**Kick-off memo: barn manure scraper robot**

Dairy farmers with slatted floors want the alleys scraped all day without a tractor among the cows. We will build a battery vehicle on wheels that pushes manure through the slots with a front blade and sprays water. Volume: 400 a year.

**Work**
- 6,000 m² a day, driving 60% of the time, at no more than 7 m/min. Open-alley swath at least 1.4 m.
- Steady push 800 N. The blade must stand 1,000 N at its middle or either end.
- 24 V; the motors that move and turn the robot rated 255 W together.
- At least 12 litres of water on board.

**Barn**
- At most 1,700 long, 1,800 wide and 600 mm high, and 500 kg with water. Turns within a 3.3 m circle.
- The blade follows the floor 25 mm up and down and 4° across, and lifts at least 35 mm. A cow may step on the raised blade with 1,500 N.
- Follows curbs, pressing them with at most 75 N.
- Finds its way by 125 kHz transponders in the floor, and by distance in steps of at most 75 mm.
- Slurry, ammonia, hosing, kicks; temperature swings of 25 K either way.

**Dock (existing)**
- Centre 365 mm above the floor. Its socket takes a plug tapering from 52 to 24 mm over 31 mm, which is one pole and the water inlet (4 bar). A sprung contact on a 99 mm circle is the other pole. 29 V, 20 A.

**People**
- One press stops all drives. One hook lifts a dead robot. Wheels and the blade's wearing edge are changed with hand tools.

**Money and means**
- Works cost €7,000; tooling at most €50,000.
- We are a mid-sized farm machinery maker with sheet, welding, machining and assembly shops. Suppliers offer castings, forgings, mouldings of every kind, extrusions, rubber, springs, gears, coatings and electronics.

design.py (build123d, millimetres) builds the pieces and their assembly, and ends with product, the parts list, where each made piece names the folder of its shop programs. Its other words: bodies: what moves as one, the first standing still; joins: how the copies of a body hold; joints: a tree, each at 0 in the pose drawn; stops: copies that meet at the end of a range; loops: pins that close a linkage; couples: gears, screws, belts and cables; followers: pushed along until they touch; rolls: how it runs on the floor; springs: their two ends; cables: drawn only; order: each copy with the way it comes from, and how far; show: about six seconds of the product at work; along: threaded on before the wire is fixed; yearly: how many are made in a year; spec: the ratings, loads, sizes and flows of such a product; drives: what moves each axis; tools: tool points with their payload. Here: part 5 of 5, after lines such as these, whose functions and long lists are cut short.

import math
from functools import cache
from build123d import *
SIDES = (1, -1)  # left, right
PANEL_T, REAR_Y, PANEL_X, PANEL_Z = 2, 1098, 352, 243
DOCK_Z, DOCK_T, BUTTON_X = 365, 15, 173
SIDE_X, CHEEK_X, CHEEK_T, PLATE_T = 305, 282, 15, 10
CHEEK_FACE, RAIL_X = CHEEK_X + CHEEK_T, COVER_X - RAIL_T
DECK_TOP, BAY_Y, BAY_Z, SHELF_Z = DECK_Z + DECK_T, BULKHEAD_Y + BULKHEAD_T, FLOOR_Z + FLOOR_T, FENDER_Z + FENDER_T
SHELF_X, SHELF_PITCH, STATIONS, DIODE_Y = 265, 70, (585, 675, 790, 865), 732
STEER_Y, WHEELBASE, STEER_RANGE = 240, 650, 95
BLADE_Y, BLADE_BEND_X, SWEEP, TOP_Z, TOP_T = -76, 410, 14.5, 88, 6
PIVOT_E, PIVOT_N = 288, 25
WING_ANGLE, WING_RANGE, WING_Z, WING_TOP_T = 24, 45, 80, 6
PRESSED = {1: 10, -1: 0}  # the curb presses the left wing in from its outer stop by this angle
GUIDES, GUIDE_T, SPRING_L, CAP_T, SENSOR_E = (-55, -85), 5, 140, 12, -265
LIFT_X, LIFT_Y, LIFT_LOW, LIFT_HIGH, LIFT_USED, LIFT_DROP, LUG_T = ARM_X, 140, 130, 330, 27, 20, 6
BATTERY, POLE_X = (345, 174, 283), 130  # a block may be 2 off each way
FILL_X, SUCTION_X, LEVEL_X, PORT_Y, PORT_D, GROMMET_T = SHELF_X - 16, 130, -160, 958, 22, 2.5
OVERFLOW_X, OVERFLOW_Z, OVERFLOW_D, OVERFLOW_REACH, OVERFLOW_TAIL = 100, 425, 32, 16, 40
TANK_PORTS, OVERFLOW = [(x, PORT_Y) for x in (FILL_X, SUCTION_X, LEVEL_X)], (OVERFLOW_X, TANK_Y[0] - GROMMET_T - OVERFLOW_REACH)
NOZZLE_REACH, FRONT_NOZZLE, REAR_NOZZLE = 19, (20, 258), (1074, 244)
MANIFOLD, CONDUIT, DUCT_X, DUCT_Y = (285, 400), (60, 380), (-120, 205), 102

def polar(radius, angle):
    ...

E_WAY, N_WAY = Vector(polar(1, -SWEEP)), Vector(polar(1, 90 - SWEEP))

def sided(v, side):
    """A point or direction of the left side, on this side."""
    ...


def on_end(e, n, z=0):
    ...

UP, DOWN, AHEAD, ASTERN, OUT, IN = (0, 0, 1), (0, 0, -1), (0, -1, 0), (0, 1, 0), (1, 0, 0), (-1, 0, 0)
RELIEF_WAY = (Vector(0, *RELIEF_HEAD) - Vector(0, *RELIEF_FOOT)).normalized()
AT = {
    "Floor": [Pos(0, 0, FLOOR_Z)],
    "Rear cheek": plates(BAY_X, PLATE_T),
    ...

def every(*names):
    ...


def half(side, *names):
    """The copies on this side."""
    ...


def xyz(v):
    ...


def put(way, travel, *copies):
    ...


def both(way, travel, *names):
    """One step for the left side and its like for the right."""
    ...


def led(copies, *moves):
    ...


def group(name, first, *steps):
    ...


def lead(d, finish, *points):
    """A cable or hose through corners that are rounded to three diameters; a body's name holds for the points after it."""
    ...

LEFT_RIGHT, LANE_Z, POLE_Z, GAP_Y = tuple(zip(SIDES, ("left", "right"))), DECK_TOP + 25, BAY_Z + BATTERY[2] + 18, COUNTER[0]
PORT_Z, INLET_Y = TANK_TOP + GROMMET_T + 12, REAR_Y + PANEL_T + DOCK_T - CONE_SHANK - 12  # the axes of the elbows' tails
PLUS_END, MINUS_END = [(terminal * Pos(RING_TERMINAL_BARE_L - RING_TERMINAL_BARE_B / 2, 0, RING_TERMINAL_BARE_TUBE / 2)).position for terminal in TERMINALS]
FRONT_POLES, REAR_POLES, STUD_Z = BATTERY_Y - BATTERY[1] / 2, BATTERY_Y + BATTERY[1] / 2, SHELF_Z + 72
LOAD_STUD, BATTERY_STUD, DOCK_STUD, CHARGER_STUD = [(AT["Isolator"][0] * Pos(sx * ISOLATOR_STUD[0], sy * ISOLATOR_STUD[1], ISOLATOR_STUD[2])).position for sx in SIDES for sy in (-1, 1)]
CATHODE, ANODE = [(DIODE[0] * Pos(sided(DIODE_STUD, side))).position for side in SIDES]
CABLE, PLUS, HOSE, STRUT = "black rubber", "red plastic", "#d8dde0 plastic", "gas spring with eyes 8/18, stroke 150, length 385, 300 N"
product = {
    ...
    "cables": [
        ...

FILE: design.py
        # Charging: plate, isolator, contactor, diode, the isolator's load stud
        lead(5, PLUS, PLUS_END, PLUS_END - Vector(40, 0), (-170, 1056, 345), (-306, 1056, 345), (-306, DOCK_STUD.Y + 5, 345), DOCK_STUD + Vector(-4, 5)),
        lead(5, PLUS, CHARGER_STUD - Vector(4, 5), (-301, CHARGER_STUD.Y - 5, 358), (-301, 820, 365), (-297, 835, STUD_Z + 18), (-15 - SHELF_X, STATIONS[3], STUD_Z + 18), (-15 - SHELF_X, STATIONS[3], STUD_Z)),
        lead(5, PLUS, (15 - SHELF_X, STATIONS[3], STUD_Z), (15 - SHELF_X, STATIONS[3], STUD_Z + 18), (ANODE.X, ANODE.Y, STUD_Z + 18), ANODE),
        lead(5, PLUS, CATHODE + Vector(3, 0, -3), (-224, DIODE_Y, CATHODE.Z - 3), (-224, LOAD_STUD.Y + 5, LOAD_STUD.Z), LOAD_STUD + Vector(4, 5)),
        lead(5, CABLE, MINUS_END, MINUS_END - Vector(40, 0), (-150, 1056, DOCK_Z), (-308, 1056, DOCK_Z), (-308, 910, DOCK_Z), (-205, 910, DOCK_Z), (-205, FRONT_POLES, POLE_Z - 9), (-POLE_X - 10, FRONT_POLES, POLE_Z - 9)),
        # Hoses: cone, fill valve, tank, overflow; tank, filter, pump, manifold, nozzles
        lead(10, HOSE, (28, INLET_Y, DOCK_Z), (80, INLET_Y, DOCK_Z), (200, 1060, 348), (308, 1060, 348), (308, 932, 348), (308, 932, 435), (SHELF_X + 16, STATIONS[3], 435), (SHELF_X + 16, STATIONS[3], SHELF_Z + 52)),
        lead(10, HOSE, (FILL_X, STATIONS[3], SHELF_Z + 52), (FILL_X, STATIONS[3], PORT_Z), (FILL_X, PORT_Y - 28, PORT_Z)),
        lead(25, HOSE, (*OVERFLOW, OVERFLOW_Z - OVERFLOW_TAIL), (*OVERFLOW, BAY_Z + 40)),
        lead(10, HOSE, (SUCTION_X + 28, PORT_Y, PORT_Z), (200, PORT_Y, PORT_Z), (200, 860, PORT_Z), (SHELF_X, STATIONS[2], PORT_Z), (SHELF_X, STATIONS[2], SHELF_Z + 82)),
        lead(10, HOSE, (SHELF_X, STATIONS[2] - 40, SHELF_Z + 30), (SHELF_X, STATIONS[1] + 50, SHELF_Z + 30)),
        lead(10, HOSE, (SHELF_X, STATIONS[1] + 11, SHELF_Z + 78), (SHELF_X, STATIONS[1] + 11, 462), (*MANIFOLD, 462), (*MANIFOLD, DECK_TOP + 40)),
        *[lead(8, HOSE, (MANIFOLD[0] + side * 14, MANIFOLD[1] - 26, DECK_TOP + 14), (MANIFOLD[0] + side * 14, y, DECK_TOP + 14), *[(side * (SIDE_X + NOZZLE_REACH), 82, z) for z in (DECK_TOP + 14, FRONT_NOZZLE[1])],
               (side * (SIDE_X + NOZZLE_REACH), FRONT_NOZZLE[0] + 28, FRONT_NOZZLE[1])) for side, y in ((1, 200), (-1, 82))],
        *[lead(8, HOSE, *[(x, y, DECK_TOP + 14) for x, y in ((MANIFOLD[0] + side * 14, MANIFOLD[1] + 26), (MANIFOLD[0] + side * 14, 490), *detour, (side * 311, 530), (side * 311, 1030))],
               *[(side * (RAIL_X - NOZZLE_REACH), REAR_NOZZLE[0], z) for z in (370, REAR_NOZZLE[1] + 28)]) for side, detour in ((1, ()), (-1, ((-24, 490), (-62, 530))))],
    ],
    "order": [
        # The chassis is set up on its tabs, welded, drilled and galvanised
        {"put": ["Floor-1"]}, put(UP, 20, "Rear cheek", "Tank stop"), put(AHEAD, 20, "Bulkhead"), put(AHEAD, 500, "Front cheek"), put(AHEAD, 20, "Nose"), put(UP, 100, "Deck"), put(UP, 80, "Fender"),
        put(DOWN, 340, "Gear skirt"), put(DOWN, 330, "Lift hanger"), put(OUT, 60, "Left rail"), put(IN, 60, "Right rail"),
        put(AHEAD, 80, *every("Nozzle bracket")[:2]), put(DOWN, 260, *every("Nozzle bracket")[2:]),

        *both(IN, 60, "Corner screw"), *both(OUT, 40, "Corner spacer"), put(OUT, 80, "Left corner"), put(IN, 80, "Right corner"), *both(OUT, 20, "Corner locknut"),
        # Fork and drive, on the bench. The bearings are pressed onto the axle by their inner rings, and slide into the housing; the gearbox is bedded on the leg with flange sealant
        group("axle", "Drive axle-1", put(IN, 150, "Axle bearing inner-2", "Axle bearing outer-2"), put(IN, 130, "Axle spacer"), put(IN, 130, "Outer spacer"), put(IN, 110, "Axle bearing inner-1", "Axle bearing outer-1")),
        group("axle housing", "Axle housing-1", put(OUT, 160, "@axle"), put(OUT, 110, "Axle circlip"), put(IN, 90, "Axle seal"), put(IN, 90, "Seal sleeve")),
        group("fork", "Fork crown-1", put(DOWN, 20, "Fork leg"), put(UP, 20, "Kingpin"), put(OUT, 30, "Cable clip"), put(DOWN, 250, "Clip screw"), put(DOWN, 250, "Cable tunnel"), put(DOWN, 250, "Tunnel screw"),
              put(UP, 120, "Steering gear"), put(UP, 120, "Gear screw"), put(IN, 180, "@axle housing"), put(IN, 140, "Axle housing screw"), put(ASTERN, 160, "Axle key"),
              put(IN, 100, "Drive hub"), put(IN, 40, "Axle washer"), put(IN, 60, "Axle bolt"), put(OUT, 120, "Drive gearmotor", "Drive output"), put(OUT, 130, "Gearbox screw"),
              put(IN, 160, "Drive wheel centre", "Drive tyre"), put(IN, 80, "Drive wheel screw")),
        group("steering head", "Kingpin housing-1", put(DOWN, 50, "Kingpin cup-1", "Kingpin cone-1"), put(DOWN, 20, "Kingpin seal"), put(UP, 40, "Kingpin cup-2", "Kingpin cone-2")),
        group("steering motor", every("Steering gearmotor", "Steering output"), put(ASTERN, 100, "Pinion key"), put(DOWN, 40, "Steering pinion"), put(DOWN, 20, "Pinion circlip")),
        put(UP, 100, "@steering head"), put(UP, 90, "Housing screw"), put(DOWN, 340, "Stop post"), put(UP, 100, "Post screw"), put(DOWN, 450, "@fork"), put(UP, 30, "Kingpin shield"), put(UP, 30, "Kingpin nut"),
        put(UP, 120, "@steering motor"), put(UP, 110, "Steering motor screw"), led(every("Pinion guard"), (0, 66, 0), (0, 0, -370)), put(DOWN, 370, "Pinion guard screw"),
        put(UP, 120, "Centre switch"), put(UP, 100, "Switch nut"), put(UP, 100, "Grease nipple"), put(UP, 40, "Kingpin grommet"),
        # Rear wheels
        *both(OUT, 190, "Stub axle"), *both(OUT, 190, "Stub screw"), *both(OUT, 200, "Pulse counter"), *both(OUT, 180, "Counter nut"),
        # The bearings are pressed into the bare hub on the bench, by their outer rings; the finished hub slides on by hand
        *[group(f"{word} hub", *half(side, "Rear hub"), put((side, 0, 0), 80, *half(side, "Hub bearing inner", "Hub bearing outer")[::2]), put((side, 0, 0), 60, *half(side, "Bearing spacer")),
                put((side, 0, 0), 40, *half(side, "Hub bearing inner", "Hub bearing outer")[1::2]), put((side, 0, 0), 20, *half(side, "Hub circlip")),
                *[put((-side, 0, 0), 20, *half(side, name)) for name in ("Hub seal", "Counter disc", "Counter screw")]) for side, word in LEFT_RIGHT],
        *[put((side, 0, 0), 160, f"@{word} hub") for side, word in LEFT_RIGHT], *both(OUT, 100, "Stub circlip"), *both(OUT, 100, "Hub cap"),
        *both(OUT, 150, "Rear wheel centre", "Rear tyre"), *both(OUT, 150, "Rear wheel screw"),
        put(AHEAD, 80, "Front plate"), put(AHEAD, 80, "Front screw"),
        *[group(f"{word} sill", f"{word.title()} sill-1", put((side, 0, 0), 30, *half(side, "Corner nut"))) for side, word in LEFT_RIGHT], *[put(DOWN, 110, f"@{word} sill") for _, word in LEFT_RIGHT], *both(OUT, 50, "Sill screw"),
        # Push frame and lift
        group("push frame", "Cross bar-1", put(ASTERN, 20, "Bar rib"), put(ASTERN, 20, "Push arm"), put(OUT, 60, "Frame boss-1"), put(IN, 60, "Frame boss-2"), put(AHEAD, 60, "Frame boss-3"), put(UP, 20, "Lift lug"),
              put(IN, 30, "Frame bush-1", "Frame bush-4"), put(OUT, 30, "Frame bush-2", "Frame bush-3"), put(AHEAD, 30, "Frame bush-5"), put(ASTERN, 30, "Frame bush-6"),
              put(UP, 20, *every("Grommet")[::2]), put(OUT, 20, "Grommet-2"), put(IN, 20, "Grommet-4")),
        group("rocker", "Lift rocker-1", put(OUT, 20, "Lug bush")),
        group("relief", every("Relief tube", "Relief rod"), put(-RELIEF_WAY, 40, "@rocker"), put(OUT, 40, "Relief pin-1"), put(DOWN, 20, "Clevis clip-4")),
        put(DOWN, 330, "@relief"), put(OUT, 50, "Clevis pin-2", "Relief pin-2"), put(AHEAD, 20, "Clevis clip-2"), put(DOWN, 20, "Clevis clip-5"),
        led(every("Lift actuator", "Lift actuator rod"), (0, 0, -330)), put(OUT, 50, "Clevis pin-1"), put(AHEAD, 20, "Clevis clip-1"),
        put(DOWN, 160, "@push frame"), put(DOWN, 100, "Pivot spacer-1"), *both(OUT, 100, "Pivot sleeve"), put(OUT, 60, "Pivot spacer-2"), *both(OUT, 60, "Pivot washer"), *both(OUT, 120, "Pivot bolt"),
        put(OUT, 90, "Float pin"), put(ASTERN, 20, "Clevis clip-3"),
        # Blade and wings
        *[group(f"{word} wing", *half(side, "Wing top"), *[put(sided(way, side), travel, *half(side, name)) for way, travel, name in (
            (DOWN, 20, "Wing boss"), (DOWN, 50, "Wing web"))], put(DOWN, 80, f"{word.title()} wing skid"), put(DOWN, 60, half(side, "Wing bush")[0]), put(UP, 30, half(side, "Wing bush")[1]),
            *[put(sided(polar(-1, WING_ANGLE - PRESSED[side]), side), 50, *half(side, name)) for name in ("Wing lip", "Wing strip", "Wing washer", "Wing bolt")]) for side, word in LEFT_RIGHT],
        *[group(f"{word} rod", *half(side, "Rod head"), put(UP, 20, *half(side, "Wing rod"))) for side, word in LEFT_RIGHT],
        *[group(f"{word} cap", *half(side, "Spring cap"), put(sided(-E_WAY, side), 20, *half(side, "Wing magnet"))) for side, word in LEFT_RIGHT],
        group("blade", "Blade top-1", put(DOWN, 20, "Blade web"), put(ASTERN, 50, "Blade back"), put(DOWN, 60, "Blade gusset"), put(ASTERN, 130, "Roll pin"), put(ASTERN, 60, "Roll stud"), put(UP, 20, "Guard lug"),
              put(UP, 80, "Wing pin"), put(UP, 40, "Stop pin"), put(DOWN, 60, "Rod guide", "Sensor bracket"), *both(-E_WAY, 12, "Guide bush"),
              *[put(DOWN, 100, f"@{word} wing") for _, word in LEFT_RIGHT], put(DOWN, 50, *every("Pin cap")[2:]), put(DOWN, 60, *every("Pin cap screw")[2:]),
              *[put(sided(E_WAY, side), 280, f"@{word} rod") for side, word in LEFT_RIGHT], *[put(sided(-E_WAY, side), 240, f"{word.title()} spring") for side, word in LEFT_RIGHT],
              *[led([f"@{word} cap"], sided(-E_WAY * (CAP_T + 1), side), (0, 0, -70)) for side, word in LEFT_RIGHT],
              put(DOWN, 70, "Lever sleeve"), put(DOWN, 70, "Lever screw"),
              put(DOWN, 80, *every("Sensor nut")[::2]), *both(-E_WAY, 80, "Wing sensor"), *[put(sided(-E_WAY, side), 60, half(side, "Sensor nut")[1]) for side in SIDES],
              *[put(AHEAD, 260, name) for name in ("Centre lip", "Centre strip", "Centre washer", "Centre bolt")], *[step for name in ("End lip", "End strip", "End washer", "End bolt") for step in both(-N_WAY, 30, name)],
              put(UP, 30, *every("Spring seat")[:2]), put(UP, 40, *every("Seat screw")[:2]), put(ASTERN, 60, *every("Slide washer")[::2])),
        put(AHEAD, 100, "@blade"), *[put(ASTERN, 70, *copies) for copies in (every("Slide washer")[1::2], every("Pin cap")[:2], every("Pin cap screw")[:2])],
        *[group(f"{word} spring plate", f"Spring plate-{k}", put(DOWN, 20, f"Spring seat-{k + 2}"), put(DOWN, 30, f"Seat screw-{k + 2}")) for k, (_, word) in enumerate(LEFT_RIGHT, 1)],
        put(UP, 40, "Roll spring"), *[put(UP, 40, f"@{word} spring plate") for _, word in LEFT_RIGHT], put(UP, 60, "Spring plate screw"), put(AHEAD, 120, "Guard"), put(AHEAD, 80, "Guard screw"),
        # Nozzles, covers, water and electrics
        put(AHEAD, 60, *every("Nozzle")[:2]), put(DOWN, 260, *every("Nozzle")[2:]), *[led([nut], (0, 30, 0), (side * 60, 0, 0)) for side, nut in zip(SIDES, every("Nozzle nut"))], put(UP, 200, *every("Nozzle nut")[2:]),
        put(IN, 40, "Radio aerial"), put(OUT, 30, "Aerial nut"), put(DOWN, 60, "Transponder antenna"),
        *[group(f"{word} cover", f"{word.title()} cover-1", put((-side, 0, 0), 30, *half(side, "Cover nut")), put(DOWN, 30, *half(side, "Sill nut")), put((side, 0, 0), 40, *half(side, "Side insert")), put((side, 0, 0), 40, *half(side, "Insert rivet")))
          for side, word in LEFT_RIGHT],
        *[put((side, 0, 0), 100, f"@{word} cover") for side, word in LEFT_RIGHT],
        *[led([copy], (math.copysign(40, -at.position.X), 0, 0), (0, 0, 140 if at.position.Z > SHELF_Z else -160))
          for name, count in (("Cover screw", 2), ("Slide bush", -2), ("Slide screw", -2)) for copy, at in zip(every(name)[:count], AT[name])],
        put(DOWN, 100, *every("Slide bush")[-2:]), put(DOWN, 100, "Sill fixing", *every("Slide screw")[-2:]),
        group("tank", "Tank-1", put(UP, 20, *every("Tank grommet")[:3]), put(ASTERN, 30, "Tank grommet-4"), put(AHEAD, 30, "Overflow grommet"), put(ASTERN, 50, "Tank plug"), put(AHEAD, 40, "Overflow elbow"),
              put(UP, 30, "Tank elbow"), put(UP, 400, "Suction pipe"), put(UP, 90, "Level switch")),
        *[group(f"{name.lower()} strap", f"{name} strap-1", put(DOWN, 140, f"{name} pad")) for name in ("Tank", "Battery")],
        put(UP, 170, "Trunking", "Deck gland"),
        put(UP, 230, "Pump", "Filter", "Fill valve", "Contactor", "Isolator", "Fuse holder", "Blocking diode"), put(UP, 230, "Shelf screw"), put(UP, 170, "Manifold"), put(UP, 170, "Manifold screw"),
        group("control box", "Control box-1", put(UP, 80, "Control board"), put(UP, 80, "Board screw")), put(UP, 170, "@control box"), put(UP, 170, "Box screw"),
        # The leads go in with their plugs on, and the frames close round them
        put(UP, 100, "Front grommet frame", "Rear grommet frame"), put(AHEAD, 40, *every("Entry screw")[:4]), put(ASTERN, 40, *every("Entry screw")[4:]),
        *[led([nut], (0, way * 20, 0), (0, 0, 60)) for way in SIDES for nut in half(way, "Entry nut")],
        put(UP, 100, "Box lid"), put(UP, 100, "Lid screw"),
        # The batteries go into the open bay, and the stop is set against them before the tank goes in
        *[led([pad], (0, 30, 0), (0, 0, 450)) for pad in every("Bay pad")], *[put(UP, 500, battery) for battery in every("Battery")], put(UP, 500, "Bay stop"), put(UP, 500, "Bay screw"),
        put(UP, 500, "@tank"), put(UP, 230, "@tank strap"), put(UP, 230, "@battery strap"), put(UP, 230, "Strap screw"),
        # Rear panel and hood. The gas springs are really fitted with the hood open, and the latches hooked afterwards
        group("dock plate", "Dock plate-1", put(AHEAD, 20, "Charging stud")),
        group("rear panel", "Rear panel-1", put(AHEAD, 20, "Panel beam"), put(ASTERN, 20, "Dock insulator"), put(AHEAD, 20, "Insulator screw"), put(ASTERN, 40, "@dock plate"), put(ASTERN, 40, "Dock screw"),
              put(ASTERN, 60, "Dock cone"), put(ASTERN, 60, "Inlet strainer"), *[put(AHEAD, 50, name) for name in ("Cone nut-1", "Cone tag", "Cone nut-2", "Hose elbow", "Terminal", "Terminal washer", "Terminal screw")],
              put(ASTERN, 100, "Button"), put(AHEAD, 50, "Button nut")),
        put(ASTERN, 30, "Panel nut"), put(ASTERN, 60, "@rear panel"), put(ASTERN, 80, "Panel screw"), put(UP, 160, "Hood buffer"),
        *[group(f"{word} strut", half(side, "Strut tube", "Strut rod"), put((side, 0, 0), 20, half(side, "Strut spacer")[1]), put((side, 0, 0), 60, *half(side, "Strut foot")), put((-side, 0, 0), 40, *half(side, "Strut foot screw")))
          for side, word in LEFT_RIGHT],
        group("hood", "Hood-1", *both(OUT, 30, "Hood rib"), put(ASTERN, 30, "Catch bar"), put(DOWN, 200, "Hinge bar"), put(DOWN, 20, "Hood catch"), put(ASTERN, 20, "Hinge leaf"), put(ASTERN, 30, "Leaf rivet"), put(DOWN, 220, *every("Strut spacer")[::2]),
              *[put(DOWN, 240, f"@{word} strut") for _, word in LEFT_RIGHT], *both(IN, 40, "Strut head screw"), *both(OUT, 30, "Strut nut")),
        put(UP, 300, "@hood"), put(OUT, 800, "Hinge rod"), *both(OUT, 80, "Hinge ring"), put(DOWN, 320, "Foot screw"),
        *[led(half(side, "Latch base", "Latch lever", "Latch bail"), (0, 0, 4), (0, -120, 0)) for side in SIDES], put(AHEAD, 120, "Latch screw"),
    ],
    "show": [
        {"move": {"drive wheel": 180, "right wing": 30}, "seconds": 2, "steady": True},
        {"move": {"right wing": 0, "left wing": 28}, "seconds": 0.6},
        {"move": {"lift ram": LIFT_USED, "lift relief": 0, "left wing": -PRESSED[1]}, "seconds": 0.8},
        {"move": {"steering": STEER_RANGE, "blade roll": 2}, "seconds": 1},
        {"move": {"steering": 0, "blade roll": 0}, "seconds": 0.8},
        {"move": {"lift ram": 0, "lift relief": 0, "blade roll": 0, "left wing": 0, "drive wheel": 260}, "seconds": 1},
    ],
    "spec": {
        "grams": 420000, "volts": 24, "watts": 255,
        "loads": [{"on": "Blade top-1", "newtons": 1000, "way": xyz(ASTERN), "at": at} for at in ([0, BLADE_Y, TOP_Z], xyz(on_end(-30, -PIVOT_N, TOP_Z)))],  # the drive's rated push, in the middle and at one end
        "flows": [{"of": "water", "bar": 4, "in": [0, REAR_Y + 60, DOCK_Z], "out": [26, INLET_Y, DOCK_Z], "bore": 5},
                  *[{"of": "water", "bar": 0, "in": [FILL_X, PORT_Y - 26, PORT_Z], "out": out, "bore": 5} for out in ([SUCTION_X + 26, PORT_Y, PORT_Z], [*OVERFLOW, OVERFLOW_Z - OVERFLOW_TAIL + 2])]],
    },
}
